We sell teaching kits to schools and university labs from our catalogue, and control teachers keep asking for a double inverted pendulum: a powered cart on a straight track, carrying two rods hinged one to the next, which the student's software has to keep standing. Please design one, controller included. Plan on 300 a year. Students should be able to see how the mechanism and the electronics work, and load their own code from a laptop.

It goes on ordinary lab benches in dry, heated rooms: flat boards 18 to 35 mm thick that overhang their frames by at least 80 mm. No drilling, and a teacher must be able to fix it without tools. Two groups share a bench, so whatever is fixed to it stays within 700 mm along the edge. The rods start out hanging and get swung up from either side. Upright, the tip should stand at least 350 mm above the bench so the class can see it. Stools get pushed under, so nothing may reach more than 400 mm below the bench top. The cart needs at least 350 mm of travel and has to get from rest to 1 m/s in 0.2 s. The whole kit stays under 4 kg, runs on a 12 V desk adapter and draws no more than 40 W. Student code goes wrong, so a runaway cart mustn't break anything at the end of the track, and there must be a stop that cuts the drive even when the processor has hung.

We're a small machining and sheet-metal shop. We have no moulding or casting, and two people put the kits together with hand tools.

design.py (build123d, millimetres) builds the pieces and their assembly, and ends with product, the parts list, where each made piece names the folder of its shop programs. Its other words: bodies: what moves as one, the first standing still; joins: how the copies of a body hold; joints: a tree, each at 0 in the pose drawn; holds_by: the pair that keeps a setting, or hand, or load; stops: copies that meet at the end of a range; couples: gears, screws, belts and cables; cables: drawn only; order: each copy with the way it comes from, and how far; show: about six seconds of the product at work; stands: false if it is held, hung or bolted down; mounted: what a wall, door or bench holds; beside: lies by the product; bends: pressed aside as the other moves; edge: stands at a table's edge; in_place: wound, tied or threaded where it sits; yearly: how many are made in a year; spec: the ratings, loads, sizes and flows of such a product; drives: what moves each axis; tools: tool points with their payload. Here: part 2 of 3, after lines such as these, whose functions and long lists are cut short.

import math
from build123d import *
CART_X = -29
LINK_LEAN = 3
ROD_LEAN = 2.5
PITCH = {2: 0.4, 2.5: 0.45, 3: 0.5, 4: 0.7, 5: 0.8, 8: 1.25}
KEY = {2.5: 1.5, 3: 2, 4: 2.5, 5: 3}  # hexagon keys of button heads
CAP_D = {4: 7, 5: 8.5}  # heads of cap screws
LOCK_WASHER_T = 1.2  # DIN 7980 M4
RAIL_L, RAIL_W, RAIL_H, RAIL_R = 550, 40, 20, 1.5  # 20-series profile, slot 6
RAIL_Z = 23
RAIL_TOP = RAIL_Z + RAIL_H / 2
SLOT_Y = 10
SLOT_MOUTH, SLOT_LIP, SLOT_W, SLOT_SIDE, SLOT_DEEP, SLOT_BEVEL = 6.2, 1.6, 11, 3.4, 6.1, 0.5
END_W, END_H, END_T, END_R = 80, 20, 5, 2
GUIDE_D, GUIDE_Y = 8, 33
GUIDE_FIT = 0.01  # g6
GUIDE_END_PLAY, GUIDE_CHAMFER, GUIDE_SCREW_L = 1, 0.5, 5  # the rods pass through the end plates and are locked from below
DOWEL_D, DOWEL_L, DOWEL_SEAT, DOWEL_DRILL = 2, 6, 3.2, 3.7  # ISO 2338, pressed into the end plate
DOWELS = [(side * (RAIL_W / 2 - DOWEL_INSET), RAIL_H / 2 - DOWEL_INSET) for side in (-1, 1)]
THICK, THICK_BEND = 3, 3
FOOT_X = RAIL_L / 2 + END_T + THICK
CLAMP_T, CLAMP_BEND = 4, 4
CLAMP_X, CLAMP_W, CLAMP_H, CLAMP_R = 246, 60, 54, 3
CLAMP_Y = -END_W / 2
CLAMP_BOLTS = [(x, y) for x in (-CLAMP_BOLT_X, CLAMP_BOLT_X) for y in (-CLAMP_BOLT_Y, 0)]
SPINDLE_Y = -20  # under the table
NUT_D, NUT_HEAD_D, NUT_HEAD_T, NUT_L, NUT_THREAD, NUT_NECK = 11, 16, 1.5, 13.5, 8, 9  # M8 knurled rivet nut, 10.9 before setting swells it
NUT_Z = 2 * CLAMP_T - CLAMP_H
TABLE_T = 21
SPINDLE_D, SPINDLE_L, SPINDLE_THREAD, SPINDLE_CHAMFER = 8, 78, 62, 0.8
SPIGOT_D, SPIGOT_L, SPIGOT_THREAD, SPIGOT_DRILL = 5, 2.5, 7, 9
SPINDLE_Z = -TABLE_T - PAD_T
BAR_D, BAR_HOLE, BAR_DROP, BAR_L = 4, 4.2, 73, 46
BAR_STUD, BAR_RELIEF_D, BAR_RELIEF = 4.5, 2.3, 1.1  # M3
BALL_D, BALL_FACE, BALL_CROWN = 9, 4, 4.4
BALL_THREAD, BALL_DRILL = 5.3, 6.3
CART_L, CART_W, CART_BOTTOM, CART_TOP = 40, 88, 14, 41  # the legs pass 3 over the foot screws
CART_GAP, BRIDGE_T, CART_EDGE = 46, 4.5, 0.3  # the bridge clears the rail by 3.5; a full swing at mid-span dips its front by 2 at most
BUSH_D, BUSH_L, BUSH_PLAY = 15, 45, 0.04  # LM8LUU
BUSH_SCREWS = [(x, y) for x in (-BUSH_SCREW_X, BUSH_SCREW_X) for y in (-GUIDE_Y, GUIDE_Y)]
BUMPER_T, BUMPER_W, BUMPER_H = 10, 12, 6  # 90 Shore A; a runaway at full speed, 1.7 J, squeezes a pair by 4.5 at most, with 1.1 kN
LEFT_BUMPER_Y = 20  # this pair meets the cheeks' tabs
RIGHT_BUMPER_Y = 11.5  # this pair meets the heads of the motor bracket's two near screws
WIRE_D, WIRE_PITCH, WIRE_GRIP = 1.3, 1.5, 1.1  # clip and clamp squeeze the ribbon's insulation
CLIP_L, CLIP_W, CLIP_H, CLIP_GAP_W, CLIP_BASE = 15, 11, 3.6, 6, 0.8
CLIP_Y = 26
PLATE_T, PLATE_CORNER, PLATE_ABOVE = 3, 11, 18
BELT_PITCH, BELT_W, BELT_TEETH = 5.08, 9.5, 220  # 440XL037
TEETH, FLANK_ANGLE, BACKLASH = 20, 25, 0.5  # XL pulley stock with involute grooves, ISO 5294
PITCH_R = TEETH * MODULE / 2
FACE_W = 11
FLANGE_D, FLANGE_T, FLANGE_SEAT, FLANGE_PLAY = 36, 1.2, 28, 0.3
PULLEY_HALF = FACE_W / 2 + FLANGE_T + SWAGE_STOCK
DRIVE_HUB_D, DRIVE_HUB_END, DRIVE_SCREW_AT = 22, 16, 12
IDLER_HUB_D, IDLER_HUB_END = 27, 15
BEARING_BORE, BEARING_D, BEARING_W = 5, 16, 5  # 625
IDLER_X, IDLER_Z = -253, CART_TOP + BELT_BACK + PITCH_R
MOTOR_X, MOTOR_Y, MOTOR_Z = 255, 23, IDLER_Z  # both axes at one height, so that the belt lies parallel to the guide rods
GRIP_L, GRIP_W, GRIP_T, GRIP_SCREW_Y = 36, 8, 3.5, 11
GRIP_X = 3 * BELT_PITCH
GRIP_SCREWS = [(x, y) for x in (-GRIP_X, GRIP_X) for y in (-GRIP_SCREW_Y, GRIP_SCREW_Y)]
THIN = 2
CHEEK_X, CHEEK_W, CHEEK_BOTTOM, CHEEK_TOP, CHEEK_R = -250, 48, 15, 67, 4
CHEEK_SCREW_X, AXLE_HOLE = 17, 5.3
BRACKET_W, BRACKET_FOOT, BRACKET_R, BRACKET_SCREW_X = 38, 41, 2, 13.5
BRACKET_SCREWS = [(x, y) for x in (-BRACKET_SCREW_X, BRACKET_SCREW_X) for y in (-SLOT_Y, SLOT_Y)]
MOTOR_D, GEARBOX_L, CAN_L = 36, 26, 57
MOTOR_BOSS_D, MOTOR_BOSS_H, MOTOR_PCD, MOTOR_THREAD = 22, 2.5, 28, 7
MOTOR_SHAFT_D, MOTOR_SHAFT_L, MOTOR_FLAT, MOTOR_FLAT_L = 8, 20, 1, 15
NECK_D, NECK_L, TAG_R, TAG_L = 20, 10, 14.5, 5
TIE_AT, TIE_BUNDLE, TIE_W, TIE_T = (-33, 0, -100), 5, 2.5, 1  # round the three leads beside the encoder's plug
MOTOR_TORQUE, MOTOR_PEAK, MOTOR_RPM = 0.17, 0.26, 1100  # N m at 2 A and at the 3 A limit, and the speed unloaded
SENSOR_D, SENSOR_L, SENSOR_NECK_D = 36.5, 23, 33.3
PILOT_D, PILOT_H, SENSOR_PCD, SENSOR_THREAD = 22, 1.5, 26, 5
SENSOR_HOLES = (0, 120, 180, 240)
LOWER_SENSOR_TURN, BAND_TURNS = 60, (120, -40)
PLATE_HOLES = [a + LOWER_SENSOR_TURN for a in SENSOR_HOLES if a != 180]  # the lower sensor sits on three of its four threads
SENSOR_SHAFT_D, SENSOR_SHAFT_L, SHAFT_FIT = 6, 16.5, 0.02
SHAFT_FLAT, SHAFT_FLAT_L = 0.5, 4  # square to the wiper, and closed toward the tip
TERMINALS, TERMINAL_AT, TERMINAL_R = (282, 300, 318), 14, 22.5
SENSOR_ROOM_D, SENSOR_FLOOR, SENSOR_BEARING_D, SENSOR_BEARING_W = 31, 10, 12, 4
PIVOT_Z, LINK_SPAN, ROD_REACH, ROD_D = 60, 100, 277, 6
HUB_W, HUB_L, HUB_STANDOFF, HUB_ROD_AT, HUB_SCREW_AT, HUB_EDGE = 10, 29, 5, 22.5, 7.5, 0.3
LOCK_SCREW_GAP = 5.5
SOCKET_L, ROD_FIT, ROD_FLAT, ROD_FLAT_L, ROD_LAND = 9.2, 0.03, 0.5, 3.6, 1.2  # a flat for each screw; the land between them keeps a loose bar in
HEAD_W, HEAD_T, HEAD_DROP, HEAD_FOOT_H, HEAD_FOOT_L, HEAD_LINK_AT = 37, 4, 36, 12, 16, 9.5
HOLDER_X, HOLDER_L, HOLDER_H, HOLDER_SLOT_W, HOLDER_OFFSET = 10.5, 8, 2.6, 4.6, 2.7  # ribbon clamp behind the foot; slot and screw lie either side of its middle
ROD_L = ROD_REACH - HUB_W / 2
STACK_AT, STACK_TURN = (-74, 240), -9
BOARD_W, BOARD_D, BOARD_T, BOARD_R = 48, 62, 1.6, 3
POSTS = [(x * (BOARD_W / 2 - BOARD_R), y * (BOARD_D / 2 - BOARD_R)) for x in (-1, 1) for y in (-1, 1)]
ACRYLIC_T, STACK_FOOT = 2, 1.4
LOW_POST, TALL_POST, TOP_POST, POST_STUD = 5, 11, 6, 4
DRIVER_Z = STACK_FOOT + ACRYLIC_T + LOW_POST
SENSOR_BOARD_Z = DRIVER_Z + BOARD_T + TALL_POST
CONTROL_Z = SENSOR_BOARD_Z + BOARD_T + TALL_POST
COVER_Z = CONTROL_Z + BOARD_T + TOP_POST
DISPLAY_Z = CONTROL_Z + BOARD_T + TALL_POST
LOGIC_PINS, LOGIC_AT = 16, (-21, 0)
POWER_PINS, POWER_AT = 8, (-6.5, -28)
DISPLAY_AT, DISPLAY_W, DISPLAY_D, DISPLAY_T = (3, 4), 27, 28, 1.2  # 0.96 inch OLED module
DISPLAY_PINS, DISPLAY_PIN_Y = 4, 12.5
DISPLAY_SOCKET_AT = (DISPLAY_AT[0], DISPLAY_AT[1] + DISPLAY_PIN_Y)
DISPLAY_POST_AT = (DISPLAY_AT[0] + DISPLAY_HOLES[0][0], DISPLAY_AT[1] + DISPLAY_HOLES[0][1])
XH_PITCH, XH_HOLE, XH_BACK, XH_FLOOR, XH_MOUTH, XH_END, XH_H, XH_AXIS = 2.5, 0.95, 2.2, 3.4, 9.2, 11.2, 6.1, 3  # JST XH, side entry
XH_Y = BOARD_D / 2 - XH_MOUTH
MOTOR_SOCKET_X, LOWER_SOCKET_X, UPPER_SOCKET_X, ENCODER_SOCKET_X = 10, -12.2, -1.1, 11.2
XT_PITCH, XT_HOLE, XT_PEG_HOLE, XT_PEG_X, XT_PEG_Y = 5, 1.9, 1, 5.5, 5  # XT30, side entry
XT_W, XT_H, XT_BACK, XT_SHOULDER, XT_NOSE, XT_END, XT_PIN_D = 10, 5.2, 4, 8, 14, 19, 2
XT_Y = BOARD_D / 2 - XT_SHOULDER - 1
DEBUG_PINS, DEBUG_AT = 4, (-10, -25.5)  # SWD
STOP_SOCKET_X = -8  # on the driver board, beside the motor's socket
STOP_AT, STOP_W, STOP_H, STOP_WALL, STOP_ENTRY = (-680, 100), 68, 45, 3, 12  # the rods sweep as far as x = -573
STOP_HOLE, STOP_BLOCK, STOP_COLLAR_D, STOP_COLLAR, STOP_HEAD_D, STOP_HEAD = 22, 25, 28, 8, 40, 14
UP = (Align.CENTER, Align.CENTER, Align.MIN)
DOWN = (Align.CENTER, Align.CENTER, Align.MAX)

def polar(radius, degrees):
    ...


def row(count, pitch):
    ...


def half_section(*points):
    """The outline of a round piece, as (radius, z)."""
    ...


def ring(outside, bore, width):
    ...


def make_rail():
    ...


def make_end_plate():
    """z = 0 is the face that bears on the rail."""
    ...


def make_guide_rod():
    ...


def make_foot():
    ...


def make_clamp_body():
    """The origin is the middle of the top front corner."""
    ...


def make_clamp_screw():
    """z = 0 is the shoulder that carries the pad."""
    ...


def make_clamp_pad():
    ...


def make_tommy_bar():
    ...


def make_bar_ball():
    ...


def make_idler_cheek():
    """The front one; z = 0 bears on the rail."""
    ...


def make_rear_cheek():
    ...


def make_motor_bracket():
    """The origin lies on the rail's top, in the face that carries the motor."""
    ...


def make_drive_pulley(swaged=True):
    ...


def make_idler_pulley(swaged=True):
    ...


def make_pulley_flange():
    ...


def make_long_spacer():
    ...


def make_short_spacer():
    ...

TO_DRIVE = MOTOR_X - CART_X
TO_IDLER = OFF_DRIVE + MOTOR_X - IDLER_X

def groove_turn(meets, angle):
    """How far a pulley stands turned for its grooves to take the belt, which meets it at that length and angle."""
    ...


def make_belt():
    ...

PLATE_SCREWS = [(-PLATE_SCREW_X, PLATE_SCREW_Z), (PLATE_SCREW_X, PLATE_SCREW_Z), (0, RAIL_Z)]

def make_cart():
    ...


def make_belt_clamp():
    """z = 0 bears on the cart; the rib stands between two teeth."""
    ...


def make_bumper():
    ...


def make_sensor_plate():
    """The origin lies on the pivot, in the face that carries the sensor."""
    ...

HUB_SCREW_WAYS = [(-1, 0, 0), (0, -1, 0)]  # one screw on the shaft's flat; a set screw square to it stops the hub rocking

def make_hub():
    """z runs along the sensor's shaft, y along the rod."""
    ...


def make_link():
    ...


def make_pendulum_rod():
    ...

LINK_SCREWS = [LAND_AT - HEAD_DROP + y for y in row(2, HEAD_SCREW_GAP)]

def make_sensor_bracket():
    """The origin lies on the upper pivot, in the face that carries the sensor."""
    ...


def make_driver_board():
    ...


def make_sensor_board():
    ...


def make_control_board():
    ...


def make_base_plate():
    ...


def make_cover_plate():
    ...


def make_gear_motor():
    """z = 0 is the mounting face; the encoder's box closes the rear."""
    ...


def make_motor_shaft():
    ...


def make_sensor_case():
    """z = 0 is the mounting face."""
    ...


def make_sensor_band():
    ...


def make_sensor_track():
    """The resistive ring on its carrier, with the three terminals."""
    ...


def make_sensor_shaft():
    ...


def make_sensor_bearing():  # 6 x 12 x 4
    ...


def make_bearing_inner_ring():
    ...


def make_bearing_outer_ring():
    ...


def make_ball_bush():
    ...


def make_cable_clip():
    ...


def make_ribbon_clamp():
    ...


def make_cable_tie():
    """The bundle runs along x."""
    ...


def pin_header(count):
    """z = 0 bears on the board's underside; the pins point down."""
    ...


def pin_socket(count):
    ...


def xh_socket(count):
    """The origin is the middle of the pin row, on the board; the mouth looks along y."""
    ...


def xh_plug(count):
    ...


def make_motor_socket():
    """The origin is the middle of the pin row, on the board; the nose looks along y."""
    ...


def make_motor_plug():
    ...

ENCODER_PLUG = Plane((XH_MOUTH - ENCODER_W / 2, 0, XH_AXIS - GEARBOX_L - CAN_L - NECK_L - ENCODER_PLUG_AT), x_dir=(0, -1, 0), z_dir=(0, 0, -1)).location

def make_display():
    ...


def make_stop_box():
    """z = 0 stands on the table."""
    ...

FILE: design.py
def make_stop_button():
    """z = 0 bears on the box; the contact block hangs inside."""
    with BuildPart() as button:
        Cylinder(STOP_HOLE / 2, STOP_BLOCK, align=DOWN)
        Cylinder(STOP_COLLAR_D / 2, STOP_COLLAR, align=UP)
        with Locations((0, 0, STOP_COLLAR)):
            Cylinder(STOP_HEAD_D / 2, STOP_HEAD, align=UP)
        fillet(button.edges().group_by(Axis.Z)[-1], 4)
    return button.part


# ================================================================ fasteners
def hexagon(flats, rotation=0):
    with BuildSketch() as outline:
        RegularPolygon(flats / 2, 6, major_radius=False, rotation=rotation)
    return outline.sketch


def shank(d, length):
    return [(d / 2, 0), (d / 2, 0.12 * d - length), (0.38 * d, -length), (0, -length)]


def cap_screw(d, length, low=False):
    """ISO 4762, or DIN 7984 with its low head."""
    head, (height, key) = CAP_D[d], {4: (2.8, 2.5)}[d] if low else (d, d - 1)
    with BuildPart() as screw:
        revolve(half_section((0, height), (head / 2 - 0.08 * d, height), (head / 2, height - 0.1 * d), (head / 2, 0), *shank(d, length)), Axis.Z)
        extrude(hexagon(key).moved(Pos(0, 0, height)), amount=-0.55 * d, mode=Mode.SUBTRACT)
    return screw.part


def make_dowel():
    """ISO 2338."""
    with BuildPart() as pin:
        Cylinder(DOWEL_D / 2, DOWEL_L, align=UP)
        chamfer(pin.edges().filter_by(GeomType.CIRCLE), DOWEL_D / 10)
    return pin.part


def round_head(d, length, head, height, rim, crown):
    with BuildPart() as screw:
        with BuildSketch(Plane.XZ):
            with BuildLine():
                Polyline((head / 2, rim), (head / 2, 0), *shank(d, length), (0, height), (crown / 2, height))
                RadiusArc((crown / 2, height), (head / 2, rim), 0.45 * head)
            make_face()
        revolve(axis=Axis.Z)
    return screw.part


def button_screw(d, length):
    """ISO 7380."""
    head, height = {2.5: (4.7, STACK_FOOT), 3: (5.7, 1.65)}[d]
    with BuildPart() as screw:
        add(round_head(d, length, head, height, 0.15 * height, 0.85 * d))
        extrude(hexagon(KEY[d]).moved(Pos(0, 0, height)), amount=-0.6 * height, mode=Mode.SUBTRACT)
    return screw.part


def pan_screw(d, length):
    """ISO 7045."""
    head, height = {2: (4, 1.6), 2.5: (5, 2.1), 3: (5.6, 2.4)}[d]
    with BuildPart() as screw:
        add(round_head(d, length, head, height, 0.45 * height, 0.57 * head))
        with Locations((0, 0, height)):
            for turn in (0, 90):
                Box(d, 0.22 * d, 0.55 * height, rotation=(0, 0, turn), align=DOWN, mode=Mode.SUBTRACT)
    return screw.part


def set_screw(d, length):
    """ISO 4026."""
    with BuildPart() as screw:
        revolve(half_section((0, 0), *shank(d, length)), Axis.Z)
        extrude(hexagon(d / 2), amount=-d / 2, mode=Mode.SUBTRACT)
    return screw.part


def make_lock_nut():
    """ISO 7040 M5."""
    with BuildPart() as nut:
        revolve(half_section((2.5, 0), (4, 0), (4.7, 0.5), (4.7, 4.2), (4, 4.7), (3.75, 4.7), (3.2, 6.2), (2.5, 6.2)), Axis.Z)
        extrude(hexagon(8), amount=6.2, mode=Mode.INTERSECT)
    return nut.part


def make_hammer_nut():
    """M4 for slot 6; z = 0 bears under the lips, and the slot runs along x."""
    with BuildPart() as nut:
        with BuildSketch() as plan:
            Rectangle(5.8, 10)
            fillet([v for v in plan.vertices() if v.X * v.Y > 0], 2.6)
        extrude(amount=-3.1)
        with BuildSketch(Plane.YZ):
            Polygon((-5, 0), (-5, -2.1), (-4, -3.1), (4, -3.1), (5, -2.1), (5, 0), align=None)
        extrude(amount=3, both=True, mode=Mode.INTERSECT)
        with BuildSketch() as neck:
            Rectangle(5.8, 5.8)
            fillet([v for v in neck.vertices() if v.X * v.Y > 0], 2.6)
        extrude(amount=1.3)
        Hole(4 / 2)
    return nut.part


def make_rivet_nut():  # its knurl and the bulge under the jaw are left out
    with BuildPart() as nut:
        Cylinder(NUT_HEAD_D / 2, NUT_HEAD_T, align=UP)
        Cylinder(NUT_D / 2, NUT_L, align=DOWN)
        with Locations((0, 0, NUT_HEAD_T)):
            CounterBoreHole(SPINDLE_D / 2, NUT_NECK / 2, NUT_HEAD_T + NUT_L - NUT_THREAD)
    return nut.part


def standoff(d, flats, length, depth=None):
    """Tapped right through, or so deep from below, with a stud on top."""
    with BuildPart() as post:
        extrude(hexagon(flats), amount=length)
        Cylinder(d / 2, depth or length, align=UP, mode=Mode.SUBTRACT)
        if depth:
            with Locations((0, 0, length)):
                Cylinder(d / 2, POST_STUD, align=UP)
    return post.part


# ================================================================ places
TABLE = Pos(0, 0, SPINDLE_L - SPINDLE_Z)  # the table's top; the clamp screws reach down to z = 0
FRONT, REAR, OVER = Rot(90, 0, 0), Rot(-90, 0, 0), Rot(180, 0, 0)  # a piece's z toward the viewer, away, and down
ENDS = [Rot(0, 0, 0), Rot(0, 0, 180)]  # the idler's end, the motor's end
SIDES = [-1, 1]
END_PLATES = [TABLE * end * Plane((-RAIL_L / 2, 0, RAIL_Z), x_dir=(0, 1, 0), z_dir=(1, 0, 0)).location for end in ENDS]
CLAMPS = [TABLE * Pos(side * CLAMP_X, 0, 0) for side in SIDES]
FOOT_BOLTS = [clamp * Pos(x, y, CLAMP_T + THICK) for clamp in CLAMPS for x, y in CLAMP_BOLTS]
SPINDLES = [clamp * Pos(0, SPINDLE_Y, SPINDLE_Z) for clamp in CLAMPS]
BARS = [spindle * Pos(0, 0, -BAR_DROP) * Rot(0, 90, 0) for spindle in SPINDLES]
TOP_SLOTS = [TABLE * Pos(MOTOR_X + x, y, RAIL_TOP) for x, y in BRACKET_SCREWS]
SIDE_SLOTS = [TABLE * Pos(CHEEK_X + side * CHEEK_SCREW_X, 0, RAIL_Z) * facing * Pos(0, 0, RAIL_W / 2) for facing in (FRONT, REAR) for side in SIDES]
SLOT_BOLTS = [slot * Pos(0, 0, sheet) for slots, sheet in ((TOP_SLOTS, THICK), (SIDE_SLOTS, THIN)) for slot in slots]
MOTOR = TABLE * Pos(MOTOR_X, MOTOR_Y, MOTOR_Z) * FRONT
TIE = MOTOR * Pos(*TIE_AT)
DRIVE_TURN = groove_turn(TO_DRIVE, -90) + 12 * 360 / TEETH  # both set screws face up
DRIVE = TABLE * Pos(MOTOR_X, 0, MOTOR_Z) * REAR * Rot(0, 0, -DRIVE_TURN)
IDLER = TABLE * Pos(IDLER_X, 0, IDLER_Z) * FRONT * Rot(0, 0, groove_turn(TO_IDLER, 90))
AXLE_END = RAIL_W / 2 + THIN
CART = TABLE * Pos(CART_X, 0, 0)
LOWER_PIVOT = CART * Pos(0, -CART_W / 2, PIVOT_Z) * FRONT
LINK = LOWER_PIVOT * Rot(0, 0, -LINK_LEAN)
UPPER_PIVOT = LINK * Pos(0, LINK_SPAN, HUB_STANDOFF + HUB_ROD_AT + HEAD_LINK_AT)
ROD = UPPER_PIVOT * Rot(0, 0, LINK_LEAN - ROD_LEAN)
SENSORS = [LOWER_PIVOT * Rot(0, 0, LOWER_SENSOR_TURN), UPPER_PIVOT]
HUBS = [pivot * Pos(0, 0, HUB_STANDOFF) for pivot in (LINK, ROD)]
IN_HUB = Pos(0, HUB_W / 2, HUB_ROD_AT) * REAR
CLIP = CART * Pos(0, CLIP_Y, CART_TOP) * Rot(0, 0, 90)  # the ribbon leaves to the rear, clear of the motor
HOLDER = UPPER_PIVOT * Pos(HOLDER_X, HEAD_FOOT_H / 2 - HEAD_DROP, -HEAD_FOOT_L) * OVER
STACK = TABLE * Pos(*STACK_AT) * Rot(0, 0, STACK_TURN)
MOTOR_SOCKET = STACK * Pos(MOTOR_SOCKET_X, XT_Y, DRIVER_Z + BOARD_T)
STOP_SOCKET = STACK * Pos(STOP_SOCKET_X, XH_Y, DRIVER_Z + BOARD_T)
STOP = TABLE * Pos(*STOP_AT)
ANGLE_SOCKETS = [STACK * Pos(x, XH_Y, SENSOR_BOARD_Z + BOARD_T) for x in (LOWER_SOCKET_X, UPPER_SOCKET_X)]
ENCODER_SOCKET = STACK * Pos(ENCODER_SOCKET_X, XH_Y, SENSOR_BOARD_Z + BOARD_T)
FLAT_R = ROD_D / 2 - ROD_FLAT

if __name__ == "__main__":
    end_plate, guide_rod, foot, dowel, flange = make_end_plate(), make_guide_rod(), make_foot(), make_dowel(), make_pulley_flange()
    clamp_body, clamp_screw, clamp_pad, tommy_bar, bar_ball = make_clamp_body(), make_clamp_screw(), make_clamp_pad(), make_tommy_bar(), make_bar_ball()
    long_spacer, belt_clamp, bumper, hub = make_long_spacer(), make_belt_clamp(), make_bumper(), make_hub()
    case, band, track, sensor_shaft, sensor_bearing = make_sensor_case(), make_sensor_band(), make_sensor_track(), make_sensor_shaft(), make_sensor_bearing()
    inner_ring, outer_ring, bush, hammer_nut, rivet_nut = make_bearing_inner_ring(), make_bearing_outer_ring(), make_ball_bush(), make_hammer_nut(), make_rivet_nut()
    end_screw, slot_screw, foot_screw, short_screw, long_screw = cap_screw(5, 20), cap_screw(4, 8), cap_screw(4, 8, low=True), pan_screw(3, 6), pan_screw(3, 8)
    pad_screw, stack_screw, rod_screw, hub_screw, display_screw = button_screw(3, 6), button_screw(2.5, 5), pan_screw(2.5, 5), pan_screw(3, 4), pan_screw(2, 5)
    pulley_screw, bush_screw, link_screw, hub_set_screw, guide_screw = set_screw(4, 6), set_screw(3, 6), set_screw(3, 4), set_screw(3, 3), set_screw(2.5, GUIDE_SCREW_L)
    end_washer, axle_washer, small_washer = ring(10, 5.3, 1), ring(15, 5.3, 1), ring(7, 3.2, 0.5)
    lock_washer = ring(7, 4.1, LOCK_WASHER_T)  # pressed flat, its split left out
    low_post, tall_post, top_post = standoff(2.5, 5, LOW_POST, 4), standoff(2.5, 5, TALL_POST, 5), standoff(2.5, 5, TOP_POST)
    angle_socket, angle_plug, encoder_plug = xh_socket(3), xh_plug(3), xh_plug(4)

    assembly = Compound(children=[
        TABLE * Pos(0, 0, RAIL_Z) * make_rail(),  # Rail-1
        *[place * end_plate for place in END_PLATES],  # End plate
        *[place * Pos(y, z, -DOWEL_SEAT) * dowel for place in END_PLATES for y, z in DOWELS],  # Dowel
        *[TABLE * Pos(0, side * GUIDE_Y, RAIL_Z) * Rot(0, 90, 0) * guide_rod for side in SIDES],  # Guide rod
        *[place * Pos(side * GUIDE_Y, (GUIDE_FIT - GUIDE_D) / 2 - GUIDE_SCREW_L, -END_T / 2) * FRONT * guide_screw for place in END_PLATES for side in SIDES],  # Guide screw
        *[TABLE * end * Pos(-FOOT_X, 0, CLAMP_T) * foot for end in ENDS],  # Foot
        *[TABLE * end * Pos(-FOOT_X, side * SLOT_Y, RAIL_Z) * Rot(0, -90, 0) * end_washer for end in ENDS for side in SIDES],  # End washer
        *[TABLE * end * Pos(-FOOT_X - 1, side * SLOT_Y, RAIL_Z) * Rot(0, -90, 0) * end_screw for end in ENDS for side in SIDES],  # End screw
        *[clamp * Pos(0, CLAMP_Y, CLAMP_T) * clamp_body for clamp in CLAMPS],  # Clamp body
        *[place * lock_washer for place in FOOT_BOLTS + SLOT_BOLTS],  # Lock washer
        *[place * Pos(0, 0, LOCK_WASHER_T) * foot_screw for place in FOOT_BOLTS],  # Foot screw
        *[clamp * Pos(0, SPINDLE_Y, NUT_Z) * rivet_nut for clamp in CLAMPS],  # Rivet nut
        *[spindle * clamp_screw for spindle in SPINDLES],  # Clamp screw
        *[spindle * clamp_pad for spindle in SPINDLES],  # Clamp pad
        *[spindle * Pos(0, 0, SPIGOT_L) * small_washer for spindle in SPINDLES],  # Pad washer
        *[spindle * Pos(0, 0, SPIGOT_L + 0.5) * pad_screw for spindle in SPINDLES],  # Pad screw
        *[bar * tommy_bar for bar in BARS],  # Tommy bar
        *[bar * turn * Pos(0, 0, -BAR_L / 2 - BALL_FACE) * bar_ball for bar in BARS for turn in (Rot(0, 0, 0), OVER)],  # Bar ball
        *[slot * Pos(0, 0, -SLOT_LIP) * hammer_nut for slot in TOP_SLOTS + SIDE_SLOTS],  # Hammer nut
        *[place * Pos(0, 0, LOCK_WASHER_T) * slot_screw for place in SLOT_BOLTS],  # Slot screw
        TABLE * Pos(MOTOR_X, MOTOR_Y, RAIL_TOP) * make_motor_bracket(),  # Motor bracket-1
        MOTOR * make_gear_motor(),  # Gear motor-1
        MOTOR * Rot(0, 0, DRIVE_TURN) * make_motor_shaft(),  # Motor shaft-1
        *[MOTOR * Pos(*polar(MOTOR_PCD / 2, 90 * k), THICK) * long_screw for k in range(4)],  # Motor screw
        DRIVE * make_drive_pulley(),  # Drive pulley-1
        *[DRIVE * Rot(0, 0, turn) * Pos(r + 6, 0, DRIVE_SCREW_AT) * Rot(0, 90, 0) * pulley_screw for turn, r in ((0, MOTOR_SHAFT_D / 2 - MOTOR_FLAT), (90, (MOTOR_SHAFT_D - SHAFT_FIT) / 2))],  # Pulley screw
        IDLER * make_idler_pulley(),  # Idler pulley-1
        *[pulley * Pos(0, 0, z) * flange for pulley in (DRIVE, IDLER) for z in (FACE_W / 2, -FACE_W / 2 - FLANGE_T)],  # Pulley flange
        *[IDLER * Pos(0, 0, z) * outer_ring for z in (IDLER_HUB_END - BEARING_W, -PULLEY_HALF)],  # Bearing outer ring
        *[IDLER * Pos(0, 0, z) * inner_ring for z in (IDLER_HUB_END - BEARING_W, -PULLEY_HALF)],  # Bearing inner ring
        *[IDLER * Pos(0, 0, z) * long_spacer for z in (BEARING_W - PULLEY_HALF, -RAIL_W / 2)],  # Long spacer
        IDLER * Pos(0, 0, IDLER_HUB_END) * make_short_spacer(),  # Short spacer-1
        TABLE * Pos(CHEEK_X, -RAIL_W / 2, RAIL_Z) * FRONT * make_idler_cheek(),  # Idler cheek-1
        TABLE * Pos(CHEEK_X, RAIL_W / 2, RAIL_Z) * FRONT * make_rear_cheek(),  # Rear cheek-1
        *[IDLER * Pos(0, 0, z) * axle_washer for z in (AXLE_END, -AXLE_END - 1)],  # Axle washer
        IDLER * OVER * Pos(0, 0, AXLE_END + 1) * cap_screw(5, 55),  # Axle bolt-1
        IDLER * Pos(0, 0, AXLE_END + 1) * make_lock_nut(),  # Axle nut-1
        TABLE * FRONT * make_belt(),  # Belt-1
        CART * make_cart(),  # Cart-1
        *[CART * Pos(0, side * GUIDE_Y, RAIL_Z) * Rot(0, 90, 0) * bush for side in SIDES],  # Ball bush
        *[CART * Pos(x, y, RAIL_Z + BUSH_D / 2 + 6) * bush_screw for x, y in BUSH_SCREWS],  # Bush screw
        *[CART * end * Pos(-CART_L / 2, side * y, CART_TOP - BRIDGE_T + BUMPER_H / 2) * Rot(0, -90, 0) * bumper for end, y in zip(ENDS, (LEFT_BUMPER_Y, RIGHT_BUMPER_Y)) for side in SIDES],  # Bumper
        *[CART * Pos(side * GRIP_X, 0, CART_TOP) * belt_clamp for side in SIDES],  # Belt clamp
        *[CART * Pos(x, y, CART_TOP + GRIP_T) * small_washer for x, y in GRIP_SCREWS],  # Belt washer
        *[CART * Pos(x, y, CART_TOP + GRIP_T + 0.5) * long_screw for x, y in GRIP_SCREWS],  # Belt screw
        LOWER_PIVOT * make_sensor_plate(),  # Sensor plate-1
        *[LOWER_PIVOT * Pos(x, z - PIVOT_Z, PLATE_T) * short_screw for x, z in PLATE_SCREWS],  # Plate screw
        *[sensor * case for sensor in SENSORS],  # Sensor case
        *[sensor * Rot(0, 0, turn) * band for sensor, turn in zip(SENSORS, BAND_TURNS)],  # Sensor band
        *[sensor * track for sensor in SENSORS],  # Sensor track
        *[sensor * Pos(0, 0, z) * sensor_bearing for sensor in SENSORS for z in (0.5 - SENSOR_BEARING_W, -SENSOR_FLOOR)],  # Sensor bearing
        *[pivot * sensor_shaft for pivot in (LINK, ROD)],  # Sensor shaft
        *[LOWER_PIVOT * Pos(*polar(SENSOR_PCD / 2, a), PLATE_T) * short_screw for a in PLATE_HOLES],  # Lower sensor screw
        *[SENSORS[1] * Pos(*polar(SENSOR_PCD / 2, a), HEAD_T) * long_screw for a in SENSOR_HOLES],  # Upper sensor screw
        *[place * hub for place in HUBS],  # Hub
        *[place * Pos(SHAFT_FLAT - SENSOR_SHAFT_D / 2 - 4, 0, HUB_SCREW_AT) * Rot(0, -90, 0) * hub_screw for place in HUBS],  # Hub screw
        *[place * Pos(0, (SHAFT_FIT - SENSOR_SHAFT_D) / 2 - 3, HUB_SCREW_AT) * FRONT * hub_set_screw for place in HUBS],  # Hub set screw
        *[place * Pos(0, y, HUB_ROD_AT + FLAT_R + 5) * rod_screw for place in HUBS for y in row(2, LOCK_SCREW_GAP)],  # Rod screw
        HUBS[0] * IN_HUB * make_link(),  # Link-1
        UPPER_PIVOT * make_sensor_bracket(),  # Sensor bracket-1
        *[UPPER_PIVOT * Pos(0, y, -HEAD_LINK_AT - FLAT_R - 4) * OVER * link_screw for y in LINK_SCREWS],  # Link screw
        HUBS[1] * IN_HUB * make_pendulum_rod(),  # Pendulum rod-1
        CLIP * make_cable_clip(),  # Cable clip-1
        HOLDER * make_ribbon_clamp(),  # Ribbon clamp-1
        HOLDER * Pos(0, HOLDER_OFFSET, HOLDER_H) * pan_screw(2.5, 8),  # Ribbon screw-1
        STACK * Pos(0, 0, STACK_FOOT) * make_base_plate(),  # Base plate-1
        STACK * Pos(0, 0, DRIVER_Z) * make_driver_board(),  # Driver board-1
        STACK * Pos(0, 0, SENSOR_BOARD_Z) * make_sensor_board(),  # Sensor board-1
        STACK * Pos(0, 0, CONTROL_Z) * make_control_board(),  # Control board-1
        STACK * Pos(0, 0, COVER_Z) * make_cover_plate(),  # Cover plate-1
        *[STACK * Pos(x, y, STACK_FOOT + ACRYLIC_T) * low_post for x, y in POSTS],  # Low standoff
        *[STACK * Pos(x, y, z + BOARD_T) * tall_post for z in (DRIVER_Z, SENSOR_BOARD_Z) for x, y in POSTS],  # Tall standoff
        *[STACK * Pos(x, y, CONTROL_Z + BOARD_T) * top_post for x, y in POSTS],  # Top standoff
        *[STACK * Pos(x, y) * face * stack_screw for face in (Pos(0, 0, STACK_FOOT) * OVER, Pos(0, 0, COVER_Z + ACRYLIC_T)) for x, y in POSTS],  # Stack screw
        STACK * Pos(*POWER_AT, DRIVER_Z + BOARD_T) * pin_socket(POWER_PINS),  # Power socket-1
        STACK * Pos(*POWER_AT, SENSOR_BOARD_Z) * pin_header(POWER_PINS),  # Power header-1
        STACK * Pos(*LOGIC_AT, SENSOR_BOARD_Z + BOARD_T) * Rot(0, 0, 90) * pin_socket(LOGIC_PINS),  # Logic socket-1
        STACK * Pos(*LOGIC_AT, CONTROL_Z) * Rot(0, 0, 90) * pin_header(LOGIC_PINS),  # Logic header-1
        STACK * Pos(*DISPLAY_SOCKET_AT, CONTROL_Z + BOARD_T) * pin_socket(DISPLAY_PINS),  # Display socket-1
        STACK * Pos(*DISPLAY_AT, DISPLAY_Z) * make_display(),  # Display-1
        STACK * Pos(*DISPLAY_POST_AT, CONTROL_Z + BOARD_T) * standoff(2, 4, TALL_POST),  # Display standoff-1
        *[STACK * Pos(*DISPLAY_POST_AT) * face * display_screw for face in (Pos(0, 0, CONTROL_Z) * OVER, Pos(0, 0, DISPLAY_Z + DISPLAY_T))],  # Display screw
        STACK * Pos(*DEBUG_AT, CONTROL_Z + BOARD_T) * OVER * pin_header(DEBUG_PINS),  # Debug header-1
        MOTOR_SOCKET * make_motor_socket(),  # Motor socket-1
        MOTOR_SOCKET * make_motor_plug(),  # Motor plug-1
        *[place * angle_socket for place in ANGLE_SOCKETS],  # Angle socket
        *[place * angle_plug for place in ANGLE_SOCKETS],  # Angle plug
        ENCODER_SOCKET * xh_socket(4),  # Encoder socket-1
        *[place * encoder_plug for place in (ENCODER_SOCKET, MOTOR * ENCODER_PLUG)],  # Encoder plug
        TIE * make_cable_tie(),  # Cable tie-1
        STOP_SOCKET * xh_socket(2),  # Stop socket-1
        STOP_SOCKET * xh_plug(2),  # Stop plug-1
        STOP * make_stop_box(),  # Stop box-1
        STOP * Pos(0, 0, STOP_H) * make_stop_button(),  # Stop button-1
    ])


# ================================================================ product
def copies(name, *numbers):
    return [f"{name}-{k}" for k in numbers]


def at(place, *point):
    return list((place * Pos(*point)).position)


def along(place, *way):
    return list((place * Pos(*way)).position - place.position)


def thread(d, start, end, male=False):
    return {"male": male, "d": d, "pitch": PITCH[d], "from": list(start), "to": list(end)}


def made(name, material, finish, **more):
    return {name: {"folder": name.lower().replace(" ", "_"), "material": material, "finish": finish, **more}}


def bought(name, what, material, finish, grams, **more):
    return {name: {"bought": what, "material": material, "finish": finish, "grams": grams, **more}}


def put(names, way=(0, 0, 1), travel=30):
    return {"put": [names] if isinstance(names, str) else names, "from": list(way), "travel": travel}


def lead(d, finish, points):
    """A wire through (body, point) or (body, point, heading); without a heading it runs from the point before toward the next."""
    spots = [Vector(p[1]) for p in points]
    runs = [(b - a).normalized() for a, b in zip(spots, spots[1:])]
    headings = [Vector(p[2]) if len(p) > 2 else before + after for p, before, after in zip(points, runs[:1] + runs, runs + runs[-1:])]
    return {"d": d, "finish": finish, "through": [[p[0], list(spot), list(way.normalized())] for p, spot, way in zip(points, spots, headings)]}


def from_plug(socket, x, end=XH_END, axis=XH_AXIS):
    return [("frame", at(socket, x, end + run, axis), along(socket, 0, 1, 0)) for run in (0, 4)]


def hanging(body, path, shift):
    return [(body, at(TABLE * Pos(*shift), *p)) for p in path]


MOTOR_RUN = [(-11, 311, 20), (22, 331, 18), (50, 333, 14), (72, 318, 10), (101, 321, 8), (135, 328, 8), (163, 319, 8), (174, 287, 8), (167, 235, 10), (150, 173, 18), (156, 130, 36), (193, 120, 52)]
RIBBON_RUN = [(-17, 302, 26), (13, 317, 24), (35, 309, 24), (47, 281, 26), (60, 260, 34), (69, 235, 48)]
STOP_RUN = [(-80, 300, 10), (-105, 318, 5), (-160, 322, 4), (-320, 320, 4), (-480, 320, 4), (-610, 312, 4), (-665, 265, 4), (-680, 200, 6)]
LOWER_RUN = [(66, 188, 65), (72, 130, 63), (96, 80, 51)]  # hangs free behind the track
UPPER_RUN = [(64, 184, 66), (35, 106, 88), (-6, 18, 110), (-28, -34, 123)]
TAG_Z = -GEARBOX_L - CAN_L - TAG_L / 2


def through_tie(y, z):
    return [("frame", at(TIE, x, y, z), TO_RIGHT) for x in (-TIE_W, TIE_W)]


def motor_lead(side, finish, last):
    """To the upper or the lower tag of the motor."""
    tag = [("frame", at(MOTOR, 1, side * (TAG_R + 1.2), TAG_Z), (1, 0, 0))]
    return lead(1.8, finish, from_plug(MOTOR_SOCKET, side * XT_PITCH / 2, XT_END, XT_H / 2) + hanging("frame", MOTOR_RUN, (0, 0, side - 2.5)) + through_tie(0.95 * side, 1.2) + [("frame", at(MOTOR, *p)) for p in last] + tag)


def sensor_wire(sensor, k, finish):
    """Wire k (-1, 0, 1) of a sensor's ribbon: from its plug, through the air, through the clip and round the sensor's back to its terminal."""
    body, clip, length = [("cart", CLIP * Pos(0, 0, CLIP_BASE), CLIP_L), ("link", HOLDER * Pos(0, -HOLDER_OFFSET), HOLDER_L)][sensor]
    place, angle = SENSORS[sensor] * Rot(0, 0, TERMINALS[1]), TERMINALS[k + 1] - TERMINALS[1]
    run = 2 * sensor - 1  # the way through the clip
    shift = (0, 0, k * WIRE_PITCH + run * 2.2)
    way = hanging("frame", RIBBON_RUN, shift) + hanging(*[("frame", LOWER_RUN), (body, UPPER_RUN)][sensor], shift)
    way += [(body, at(clip, run * x, -run * k * WIRE_PITCH, WIRE_GRIP / 2), along(clip, run, 0, 0)) for x in (-length / 2 - 1, length / 2 + 1)]
    back = [[(0, -13, -52), (4, -5, -38)], [(31, 10, -27), (18, 8, -37)]][sensor]
    way += [(body, at(place, x, y + k * WIRE_PITCH, z)) for x, y, z in back]
    way += [(body, at(place, *polar(r, angle), z), along(place, *heading)) for r, z, heading in ((TERMINAL_R - 7, -SENSOR_L - 6, (1, 0, 0)), (TERMINAL_R - 1, -SENSOR_L + 1, (0, 0, 1)), (TERMINAL_R - 1, -TERMINAL_AT - 0.6, (0, 0, 1)))]
    return lead(WIRE_D, finish, from_plug(ANGLE_SOCKETS[sensor], k * XH_PITCH) + way)


def sensor_parts(k):
    return [f"Sensor case-{k}", f"Sensor band-{k}", f"Sensor track-{k}", *copies("Sensor bearing", 2 * k - 1, 2 * k)]


def hub_parts(k):
    return [f"Sensor shaft-{k}", f"Hub-{k}", f"Hub screw-{k}", f"Hub set screw-{k}", *copies("Rod screw", 2 * k - 1, 2 * k)]


def clamp_steps(k):
    return [
        put(f"Clamp body-{k}"), put(f"Rivet nut-{k}", travel=70), put(f"Clamp screw-{k}", DOWNWARD, 45),
        *[put(f"{name}-{k}", travel=40) for name in ("Clamp pad", "Pad washer", "Pad screw")],
        put(f"Tommy bar-{k}", (1, 0, 0), 40), put(f"Bar ball-{2 * k - 1}", (-1, 0, 0), 10), put(f"Bar ball-{2 * k}", (1, 0, 0), 10),
        put(f"Foot-{k}"), put(copies("Lock washer", *range(4 * k - 3, 4 * k + 1)), travel=5), put(copies("Foot screw", *range(4 * k - 3, 4 * k + 1)), travel=10),
    ]


def hub_steps(k, bar):
    screws = [put(f"{name}-{k}", along(HUBS[k - 1], *way), 6) for name, way in zip(("Hub screw", "Hub set screw"), HUB_SCREW_WAYS)]
    return [put(f"Hub-{k}", TO_FRONT, 15), *screws, put(bar, along(HUBS[k - 1], 0, 1, 0), 15), put(copies("Rod screw", 2 * k - 1, 2 * k), TO_FRONT, 8)]


TO_FRONT, TO_REAR, TO_LEFT, TO_RIGHT, DOWNWARD = (0, -1, 0), (0, 1, 0), (-1, 0, 0), (1, 0, 0), (0, 0, -1)
TRAVEL = [CHEEK_X + CHEEK_W / 2 + CART_L / 2 + BUMPER_T - CART_X, MOTOR_X - BRACKET_SCREW_X - CAP_D[4] / 2 - CART_L / 2 - BUMPER_T - CART_X]
CLAMP_TURNS = [(NUT_Z + NUT_HEAD_T - SPINDLE_Z) * 360 / PITCH[8], (TABLE_T + CLAMP_T) * 360 / PITCH[8]]
BAR_SLIDE = (BAR_L - SPINDLE_D) / 2
ALUMINIUM, STAINLESS, FREE_CUTTING = "aluminium 6061-T6", "stainless steel 304", "free-cutting steel 11SMnPb30"
STRUCTURAL, DRAWN_C45 = "structural steel S355", "steel C45"
GEAR_MOTOR = "planetary gear motor 36 mm, 12 V, 5.2:1, 1100 rpm unloaded, 0.17 N m at 2 A, 2 Ohm, 500-line encoder"
ANGLE_SENSOR = "conductive plastic potentiometer WDD35, 5 kOhm, 345 degrees, ball bearings, shaft with a flat to order"
PALM_BUTTON = "latching palm button 40 mm, red, twist to release, one normally closed contact, in a yellow box 68 x 68"
CONTROLLER = [
    *[f"{name}-1" for name in ("Base plate", "Cover plate", "Driver board", "Sensor board", "Control board", "Display", "Display standoff", "Display socket", "Power socket", "Power header",
                               "Logic socket", "Logic header", "Debug header", "Motor socket", "Motor plug", "Encoder socket", "Encoder plug", "Stop socket", "Stop plug")],
    *[c for name, count in (("Low standoff", 4), ("Tall standoff", 8), ("Top standoff", 4), ("Stack screw", 8), ("Display screw", 2), ("Angle socket", 2), ("Angle plug", 2)) for c in copies(name, *range(1, count + 1))]]

product = {
    "name": "Linear double inverted pendulum",
    "yearly": 300,
    "pieces": {
        **made("Rail", "aluminium 6063-T6", "aluminium"),

        **made("End plate", ALUMINIUM, "aluminium"),
        **made("Guide rod", "hardened shaft steel", "chrome"),
        **made("Foot", STAINLESS, "stainless steel"),
        **made("Clamp body", STRUCTURAL, "#c4c6cc paint"),
        **made("Clamp screw", FREE_CUTTING, "nickel"),
        **made("Clamp pad", FREE_CUTTING, "nickel"),
        **made("Tommy bar", DRAWN_C45, "nickel", threads=[thread(3, (0, 0, s * (BAR_L / 2 + BAR_RELIEF)), (0, 0, s * (BAR_L / 2 + BAR_STUD)), True) for s in SIDES]),
        **made("Bar ball", FREE_CUTTING, "nickel", threads=[thread(3, (0, 0, BALL_FACE), (0, 0, BALL_FACE - BALL_THREAD))]),
        **made("Idler cheek", STAINLESS, "stainless steel"),
        **made("Rear cheek", STAINLESS, "stainless steel"),
        **made("Motor bracket", STRUCTURAL, "nickel"),
        **made("Drive pulley", ALUMINIUM, "aluminium", set=True),
        **made("Idler pulley", ALUMINIUM, "aluminium", set=True),
        **made("Pulley flange", "aluminium 5052-H32", "aluminium"),
        **made("Long spacer", ALUMINIUM, "aluminium"),
        **made("Short spacer", ALUMINIUM, "aluminium"),
        **made("Cart", ALUMINIUM, "aluminium"),
        **made("Belt clamp", ALUMINIUM, "aluminium"),
        **made("Bumper", "rubber EPDM", "white plastic"),
        **made("Sensor plate", ALUMINIUM, "aluminium"),
        **made("Hub", ALUMINIUM, "aluminium"),
        **made("Link", STAINLESS, "stainless steel"),
        **made("Sensor bracket", ALUMINIUM, "aluminium"),
        **made("Pendulum rod", STAINLESS, "stainless steel"),
        **made("Driver board", "FR4", "black plastic"),
        **made("Sensor board", "FR4", "#2f8f5b plastic"),
        **made("Control board", "FR4", "#2f8f5b plastic"),
        **made("Base plate", "acrylic", "clear"),
        **made("Cover plate", "acrylic", "clear"),
        **bought("Gear motor", GEAR_MOTOR, "steel", "#3a3b3f paint", 390, threads=[thread(3, (*polar(MOTOR_PCD / 2, 90 * k), 0), (*polar(MOTOR_PCD / 2, 90 * k), -MOTOR_THREAD)) for k in range(4)]),
        **bought("Motor shaft", GEAR_MOTOR, "steel C45", "steel", 11),
        **bought("Sensor case", ANGLE_SENSOR, "aluminium", "#e9ae3e paint", 33, threads=[thread(3, (*polar(SENSOR_PCD / 2, a), 0), (*polar(SENSOR_PCD / 2, a), -SENSOR_THREAD)) for a in SENSOR_HOLES]),
        **bought("Sensor band", ANGLE_SENSOR, "stainless steel", "stainless steel", 3),
        **bought("Sensor track", ANGLE_SENSOR, "bakelite", "black plastic", 3),
        **bought("Sensor bearing", ANGLE_SENSOR, "bearing steel", "steel", 2),
        **bought("Sensor shaft", ANGLE_SENSOR, "stainless steel", "stainless steel", 8),
        **bought("Belt", "timing belt XL, 9.5 wide, endless, 1117.6 long, 220 teeth", "rubber", "black rubber", 22, flexible=True),
        **bought("Ball bush", "linear ball bearing LM8LUU 8 x 15 x 45", "bearing steel", "ground steel", 31),
        **bought("Cable clip", "self-adhesive flat cable clip 15 x 11, sprung lid", "PA6", "#ece8d8 plastic", 0.5),
        **bought("Ribbon clamp", "screw-down flat cable clamp 8 x 12, M2.5, nylon", "PA6", "#ece8d8 plastic", 0.2),
        **bought("Cable tie", "cable tie 2.5 x 100, nylon, 80 N", "PA6", "black plastic", 0.3, flexible=True),
        **bought("Foot screw", "low head cap screw DIN 7984 M4 x 8, stainless", "stainless steel", "stainless steel", 1.4, threads=[thread(4, (0, 0, 0), (0, 0, -8), True)]),
        **bought("Hammer nut", "hammer nut for profile 20, slot 6, M4, steel", "mild steel", "zinc steel", 1.2, threads=[thread(4, (0, 0, 1.3), (0, 0, -3.1))]),
        **bought("Rivet nut", "M8 knurled rivet nut for 4 mm sheet, as set", "zinc steel", "zinc steel", 8, threads=[thread(8, (0, 0, NUT_THREAD - NUT_L), (0, 0, -NUT_L))]),
        **bought("Axle washer", "large or penny washer ISO7093 M5, 15 x 1, zinc steel", "mild steel", "zinc steel", 1.2),
        **bought("Lock washer", "spring lock washer DIN 7980 M4, 7 x 1.2, stainless", "stainless steel", "stainless steel", 0.2),
        **bought("Low standoff", "male-female hexagon standoff M2.5 x 5 + 4, brass", "brass", "brass", 0.9, threads=[thread(2.5, (0, 0, 0), (0, 0, 4)), thread(2.5, (0, 0, LOW_POST), (0, 0, LOW_POST + POST_STUD), True)]),
        **bought("Tall standoff", "male-female hexagon standoff M2.5 x 11 + 4, brass", "brass", "brass", 1.9, threads=[thread(2.5, (0, 0, 0), (0, 0, 5)), thread(2.5, (0, 0, TALL_POST), (0, 0, TALL_POST + POST_STUD), True)]),
        **bought("Top standoff", "hexagon standoff M2.5 x 6, female-female, 5 across flats, brass", "brass", "brass", 0.9, threads=[thread(2.5, (0, 0, 0), (0, 0, TOP_POST))]),
        **bought("Display standoff", "hexagon standoff M2 x 11, female-female, brass", "brass", "brass", 1, threads=[thread(2, (0, 0, 0), (0, 0, TALL_POST))]),
        **bought("Display", "OLED display module 0.96 inch, 128 x 64, I2C, 3.3 V", "FR4", "#3c4048 plastic", 4),
        **bought("Display socket", "board socket strip 1 x 4, 2.54 mm", "PBT", "black plastic", 0.4),
        **bought("Power socket", "board socket strip 1 x 8, 2.54 mm", "PBT", "black plastic", 0.8),
        **bought("Power header", "board pin strip 1 x 8, 2.54 mm", "PBT", "black plastic", 0.5),
        **bought("Logic socket", "board socket strip 1 x 16, 2.54 mm", "PBT", "black plastic", 1.6),
        **bought("Logic header", "board pin strip 1 x 16, 2.54 mm", "PBT", "black plastic", 1),
        **bought("Debug header", "board pin strip 1 x 4, 2.54 mm", "PBT", "black plastic", 0.3),
        **bought("Motor socket", "XT30PW-F side-entry socket, 2 poles, 15 A", "PA6", "yellow plastic", 1.2),
        **bought("Motor plug", "XT30U-M plug, 2 poles, 15 A, solder cups for leads to 1.5 mm2", "PA6", "yellow plastic", 0.9),
        **bought("Angle socket", "JST XH side-entry socket, 3 pins", "PA6", "white plastic", 0.4),
        **bought("Angle plug", "JST XH plug, 3 poles", "PA6", "white plastic", 0.3),
        **bought("Encoder socket", "JST XH side-entry socket, 4 pins", "PA6", "white plastic", 0.5),
        **bought("Encoder plug", "JST XH plug, 4 poles", "PA6", "white plastic", 0.4),
        **bought("Stop socket", "JST XH side-entry socket, 2 pins", "PA6", "white plastic", 0.3),
        **bought("Stop plug", "JST XH plug, 2 poles", "PA6", "white plastic", 0.2),
        **bought("Stop box", PALM_BUTTON, "PA6", "yellow plastic", 80),
        **bought("Stop button", PALM_BUTTON, "PA6", "#d23a3a plastic", 40),
        "Bearing inner ring": {"bought": "BEARING 625"},
        "Bearing outer ring": {"bought": "BEARING 625"},
        "Axle bolt": {"bought": "ISO4762 M5x55", "finish": "blackened steel"},
        **{name: {"bought": size, "finish": "stainless steel"} for name, size in {
            "End screw": "ISO4762 M5x20", "End washer": "ISO7089 M5", "Dowel": "ISO2338 2x6", "Guide screw": "ISO4026 M2.5x5", "Slot screw": "ISO4762 M4x8", "Axle nut": "ISO7040 M5",
            "Pad screw": "ISO7380 M3x6", "Pad washer": "ISO7089 M3", "Motor screw": "ISO7045 M3x8", "Pulley screw": "ISO4026 M4x6", "Bush screw": "ISO4026 M3x6",
            "Belt screw": "ISO7045 M3x8", "Belt washer": "ISO7089 M3", "Plate screw": "ISO7045 M3x6", "Lower sensor screw": "ISO7045 M3x6", "Upper sensor screw": "ISO7045 M3x8",
            "Hub screw": "ISO7045 M3x4", "Hub set screw": "ISO4026 M3x3", "Rod screw": "ISO7045 M2.5x5", "Link screw": "ISO4026 M3x4", "Ribbon screw": "ISO7045 M2.5x8",
            "Stack screw": "ISO7380 M2.5x5", "Display screw": "ISO7045 M2x5"}.items()},
    },
    "bodies": {
        "frame": ["Rail-1"],
        "cart": ["Cart-1", "Sensor plate-1", "Cable clip-1", *copies("Ball bush", 1, 2), *copies("Belt clamp", 1, 2), *copies("Plate screw", 1, 2, 3), *copies("Lower sensor screw", 1, 2, 3), *sensor_parts(1),
                 *[c for name in ("Bush screw", "Bumper", "Belt washer", "Belt screw") for c in copies(name, 1, 2, 3, 4)]],
        "link": [*hub_parts(1), "Link-1", "Sensor bracket-1", "Ribbon clamp-1", "Ribbon screw-1", *copies("Link screw", 1, 2), *copies("Upper sensor screw", 1, 2, 3, 4), *sensor_parts(2)],
        "rod": [*hub_parts(2), "Pendulum rod-1"],
        "drive": ["Motor shaft-1", "Drive pulley-1", *copies("Pulley screw", 1, 2), *copies("Pulley flange", 1, 2)],
        "idler": ["Idler pulley-1", *copies("Pulley flange", 3, 4), *copies("Bearing outer ring", 1, 2)],
        **{f"clamp screw {k}": [f"{name}-{k}" for name in ("Clamp screw", "Clamp pad", "Pad washer", "Pad screw")] for k in (1, 2)},
        **{f"tommy bar {k}": [f"Tommy bar-{k}", *copies("Bar ball", 2 * k - 1, 2 * k)] for k in (1, 2)},
    },
    "joins": [
        *[[f"Pulley flange-{k}", "Drive pulley-1" if k < 3 else "Idler pulley-1", "stake"] for k in (1, 2, 3, 4)],
        *[[f"Bearing outer ring-{k}", "Idler pulley-1", "press"] for k in (1, 2)],
        *[[f"Rivet nut-{k}", f"Clamp body-{k}", "crimp"] for k in (1, 2)],
        *[[f"Bumper-{k}", "Cart-1", "glue"] for k in (1, 2, 3, 4)],
        *[[f"Dowel-{k}", "End plate-1" if k < 3 else "End plate-2", "press"] for k in (1, 2, 3, 4)],
        ["Cable clip-1", "Cart-1", "glue"],
        *[[part, "Driver board-1", "solder"] for part in ("Power socket-1", "Motor socket-1", "Stop socket-1")],
        *[[part, "Sensor board-1", "solder"] for part in ("Power header-1", "Logic socket-1", "Angle socket-1", "Angle socket-2", "Encoder socket-1")],
        *[[part, "Control board-1", "solder"] for part in ("Logic header-1", "Display socket-1", "Debug header-1")],
        ["Stop plug-1", "Stop socket-1", "press"], ["Motor plug-1", "Motor socket-1", "press"], ["Encoder plug-1", "Encoder socket-1", "press"], ["Encoder plug-2", "Gear motor-1", "press"],
        *[[f"Angle plug-{k}", f"Angle socket-{k}", "press"] for k in (1, 2)],
    ],
    "joints": [
        {"name": "cart", "type": "slide", "on": "frame", "moves": "cart", "at": at(CART, 0, -GUIDE_Y, RAIL_Z), "axis": [1, 0, 0], "range": TRAVEL},
        # The lower pivot has no stop, but the upper sensor's ribbon allows it less than a turn each way
        {"name": "lower pivot", "type": "hinge", "on": "cart", "moves": "link", "at": at(LOWER_PIVOT, 0, 0, 0), "axis": [0, 1, 0], "holds_by": "load"},
        {"name": "upper pivot", "type": "hinge", "on": "link", "moves": "rod", "at": at(UPPER_PIVOT, 0, 0, 0), "axis": [0, 1, 0], "holds_by": "load"},
        {"name": "drive", "type": "hinge", "on": "frame", "moves": "drive", "at": at(DRIVE, 0, 0, 0), "axis": [0, 1, 0]},
        {"name": "idler", "type": "hinge", "on": "frame", "moves": "idler", "at": at(IDLER, 0, 0, 0), "axis": [0, 1, 0]},
        *[{"name": f"clamp screw {k}", "type": "screw", "on": "frame", "moves": f"clamp screw {k}", "at": at(SPINDLES[k - 1], 0, 0, 0), "axis": [0, 0, 1], "pitch": PITCH[8], "range": CLAMP_TURNS} for k in (1, 2)],
        *[{"name": f"tommy bar {k}", "type": "slide", "on": f"clamp screw {k}", "moves": f"tommy bar {k}", "at": at(BARS[k - 1], 0, 0, 0), "axis": [1, 0, 0], "range": [-BAR_SLIDE, BAR_SLIDE]} for k in (1, 2)],
    ],
    "stops": [
        *[{"joint": "cart", "at": TRAVEL[0], "between": pair} for pair in (["Bumper-1", "Idler cheek-1"], ["Bumper-2", "Rear cheek-1"])],
        *[{"joint": "cart", "at": TRAVEL[1], "between": pair} for pair in (["Bumper-3", "Slot screw-2"], ["Bumper-4", "Slot screw-1"])],
        *[{"joint": f"clamp screw {k}", "at": turns, "between": [f"Clamp pad-{k}", f"{name}-{k}"]} for k in (1, 2) for turns, name in zip(CLAMP_TURNS, ("Rivet nut", "Foot"))],
        *[{"joint": f"tommy bar {k}", "at": side * BAR_SLIDE, "between": [f"Bar ball-{2 * k - (side > 0)}", f"Clamp screw-{k}"]} for k in (1, 2) for side in SIDES],
    ],
    "couples": [
        # The motor turns the pulley, which draws the cart 101.6 a turn; the cart is named as the driver since it is the controlled axis
        {"follows": "drive", "drive": "cart", "ratio": -360 / (TEETH * BELT_PITCH), "between": ["Drive pulley-1", "Belt clamp-1"], "belt": "Belt-1"},
        {"follows": "idler", "drive": "drive", "between": ["Idler pulley-1", "Drive pulley-1"], "belt": "Belt-1"},
    ],
    "bends": [["Belt-1", f"Belt clamp-{k}"] for k in (1, 2)],
    # 10.5 N on about 1 kg (cart, pendulum and rotor) gives 8 m/s2 after friction; the speed is that unloaded.
    "drives": [{"joint": "cart", "by": ["Gear motor-1", "Motor shaft-1"], "rated": round(1000 * MOTOR_TORQUE / PITCH_R, 1), "peak": int(1000 * MOTOR_PEAK / PITCH_R), "speed": round(MOTOR_RPM / 60 * TEETH * BELT_PITCH, -1), "brake": False}],
    "tools": [{"on": "Pendulum rod-1", "at": at(HUBS[1] * IN_HUB, 0, 0, ROD_L), "payload_kg": 0}],
    # Supply: a 12 V 5 A desk adapter on the driver board's barrel socket, through a 5 A fuse and the power switch; the rig draws 3.2 A at most.
    #   12 V, 3 A: stop transistor -> MOSFET bridge (5 A, 20 A pulsed) -> 20 mOhm shunt -> XT30 plug (15 A), red and black 0.5 mm2 leads -> motor (2 A rated, 2 Ohm).
    #     An INA240 reads the shunt either way, 0.27 V/A to ADC 6, and two comparators end each driving pulse at 3 A without the program.
    #     Shorting the winding at full speed would start at 5.4 A; the processor reads that too, and holds braking to 3 A by the pulse width.
    #   5 V, 0.2 A: AP63205 step-down converter on the driver board -> power header -> 3.3 V regulator on the sensor board.
    #   3.3 V, 0.15 A: STM32F103, display, USB bridge, encoder and both potentiometers.
    # Encoder: white four-core cable -> XH plug -> timer 4. The cart is homed by running it slowly onto the left bumpers until the current rises.
    # Lower and upper potentiometer: a three-wire ribbon each -> XH plug -> RC filter -> ADC 3 and 4; a broken wire reads 0 or full scale, and the drive is stopped.
    # A polymer capacitor and two ceramic ones across the bridge carry its ripple, and a 13 V suppressor takes up the energy of braking.
    # Stop: the palm button's normally closed contact and the slide switch at the control board's right edge stand in series ahead of the stop transistor;
    #   when either is open, or the button is unplugged, the bridge has no supply.
    # Programs are loaded through the SWD header, or over USB after holding the boot key and pressing the reset key; a TVS array at the socket guards both data lines.
    "cables": [
        motor_lead(1, "#d23a3a plastic", [(-19, 12, -92), (-9, 18, -86)]),
        motor_lead(-1, "black rubber", [(-22, -13, -88), (-13, -21, -85), (-6, -17.5, -85.5)]),
        lead(3, "white plastic", from_plug(ENCODER_SOCKET, 0) + hanging("frame", MOTOR_RUN, (0, 0, 1.5)) + through_tie(0, -1) + [("frame", at(MOTOR * ENCODER_PLUG, 0, XH_END, XH_AXIS), TO_RIGHT)]),
        *[sensor_wire(0, k, finish) for k, finish in zip((-1, 0, 1), ("#d08a98 plastic", "#b88ab8 plastic", "#d8d8dc plastic"))],
        *[sensor_wire(1, k, finish) for k, finish in zip((-1, 0, 1), ("#a88ac0 plastic", "#9aa4d8 plastic", "#d8dce8 plastic"))],
        lead(9, "clear", hanging("frame", RIBBON_RUN, (0, 0, 0))),  # spiral wrap round both ribbons, drawn as a plain sleeve
        lead(3, "black rubber", from_plug(STOP_SOCKET, 0) + hanging("frame", STOP_RUN, (0, 0, 0)) + [("frame", at(STOP, 0, STOP_W / 2, STOP_ENTRY), TO_FRONT)]),
    ],
    # Set screws, hub, rod, pad and motor screws and the bar balls go in with medium thread-locker.
    # The belt is tensioned by drawing the motor bracket outward, up to 3, before its four screws are tightened from above.
    # The flat on each sensor's shaft clocks its hub: the dead band lies 90 or more from both upright and hanging.
    "order": [
        put("Rail-1"),
        put(copies("Hammer nut", 1, 2), TO_RIGHT, 45), put(copies("Hammer nut", 3, 4), TO_RIGHT, 20), put(copies("Hammer nut", 6, 8), TO_LEFT, 55), put(copies("Hammer nut", 5, 7), TO_LEFT, 20),
        put("Motor bracket-1"), put(copies("Lock washer", 9, 10, 11, 12), travel=5), put(copies("Slot screw", 1, 2, 3, 4), travel=10),
        put(["Gear motor-1", "Motor shaft-1"], TO_REAR), put(copies("Motor screw", 1, 2, 3, 4), TO_FRONT, 10),
        {"group": "drive pulley", "steps": [put("Drive pulley-1"), put("Pulley flange-1", TO_REAR, 15), put("Pulley flange-2", TO_FRONT, 5)]},
        put("@drive pulley", TO_FRONT), put("Pulley screw-1", along(DRIVE, 1, 0, 0), 12), put("Pulley screw-2", along(DRIVE, 0, 1, 0), 12),
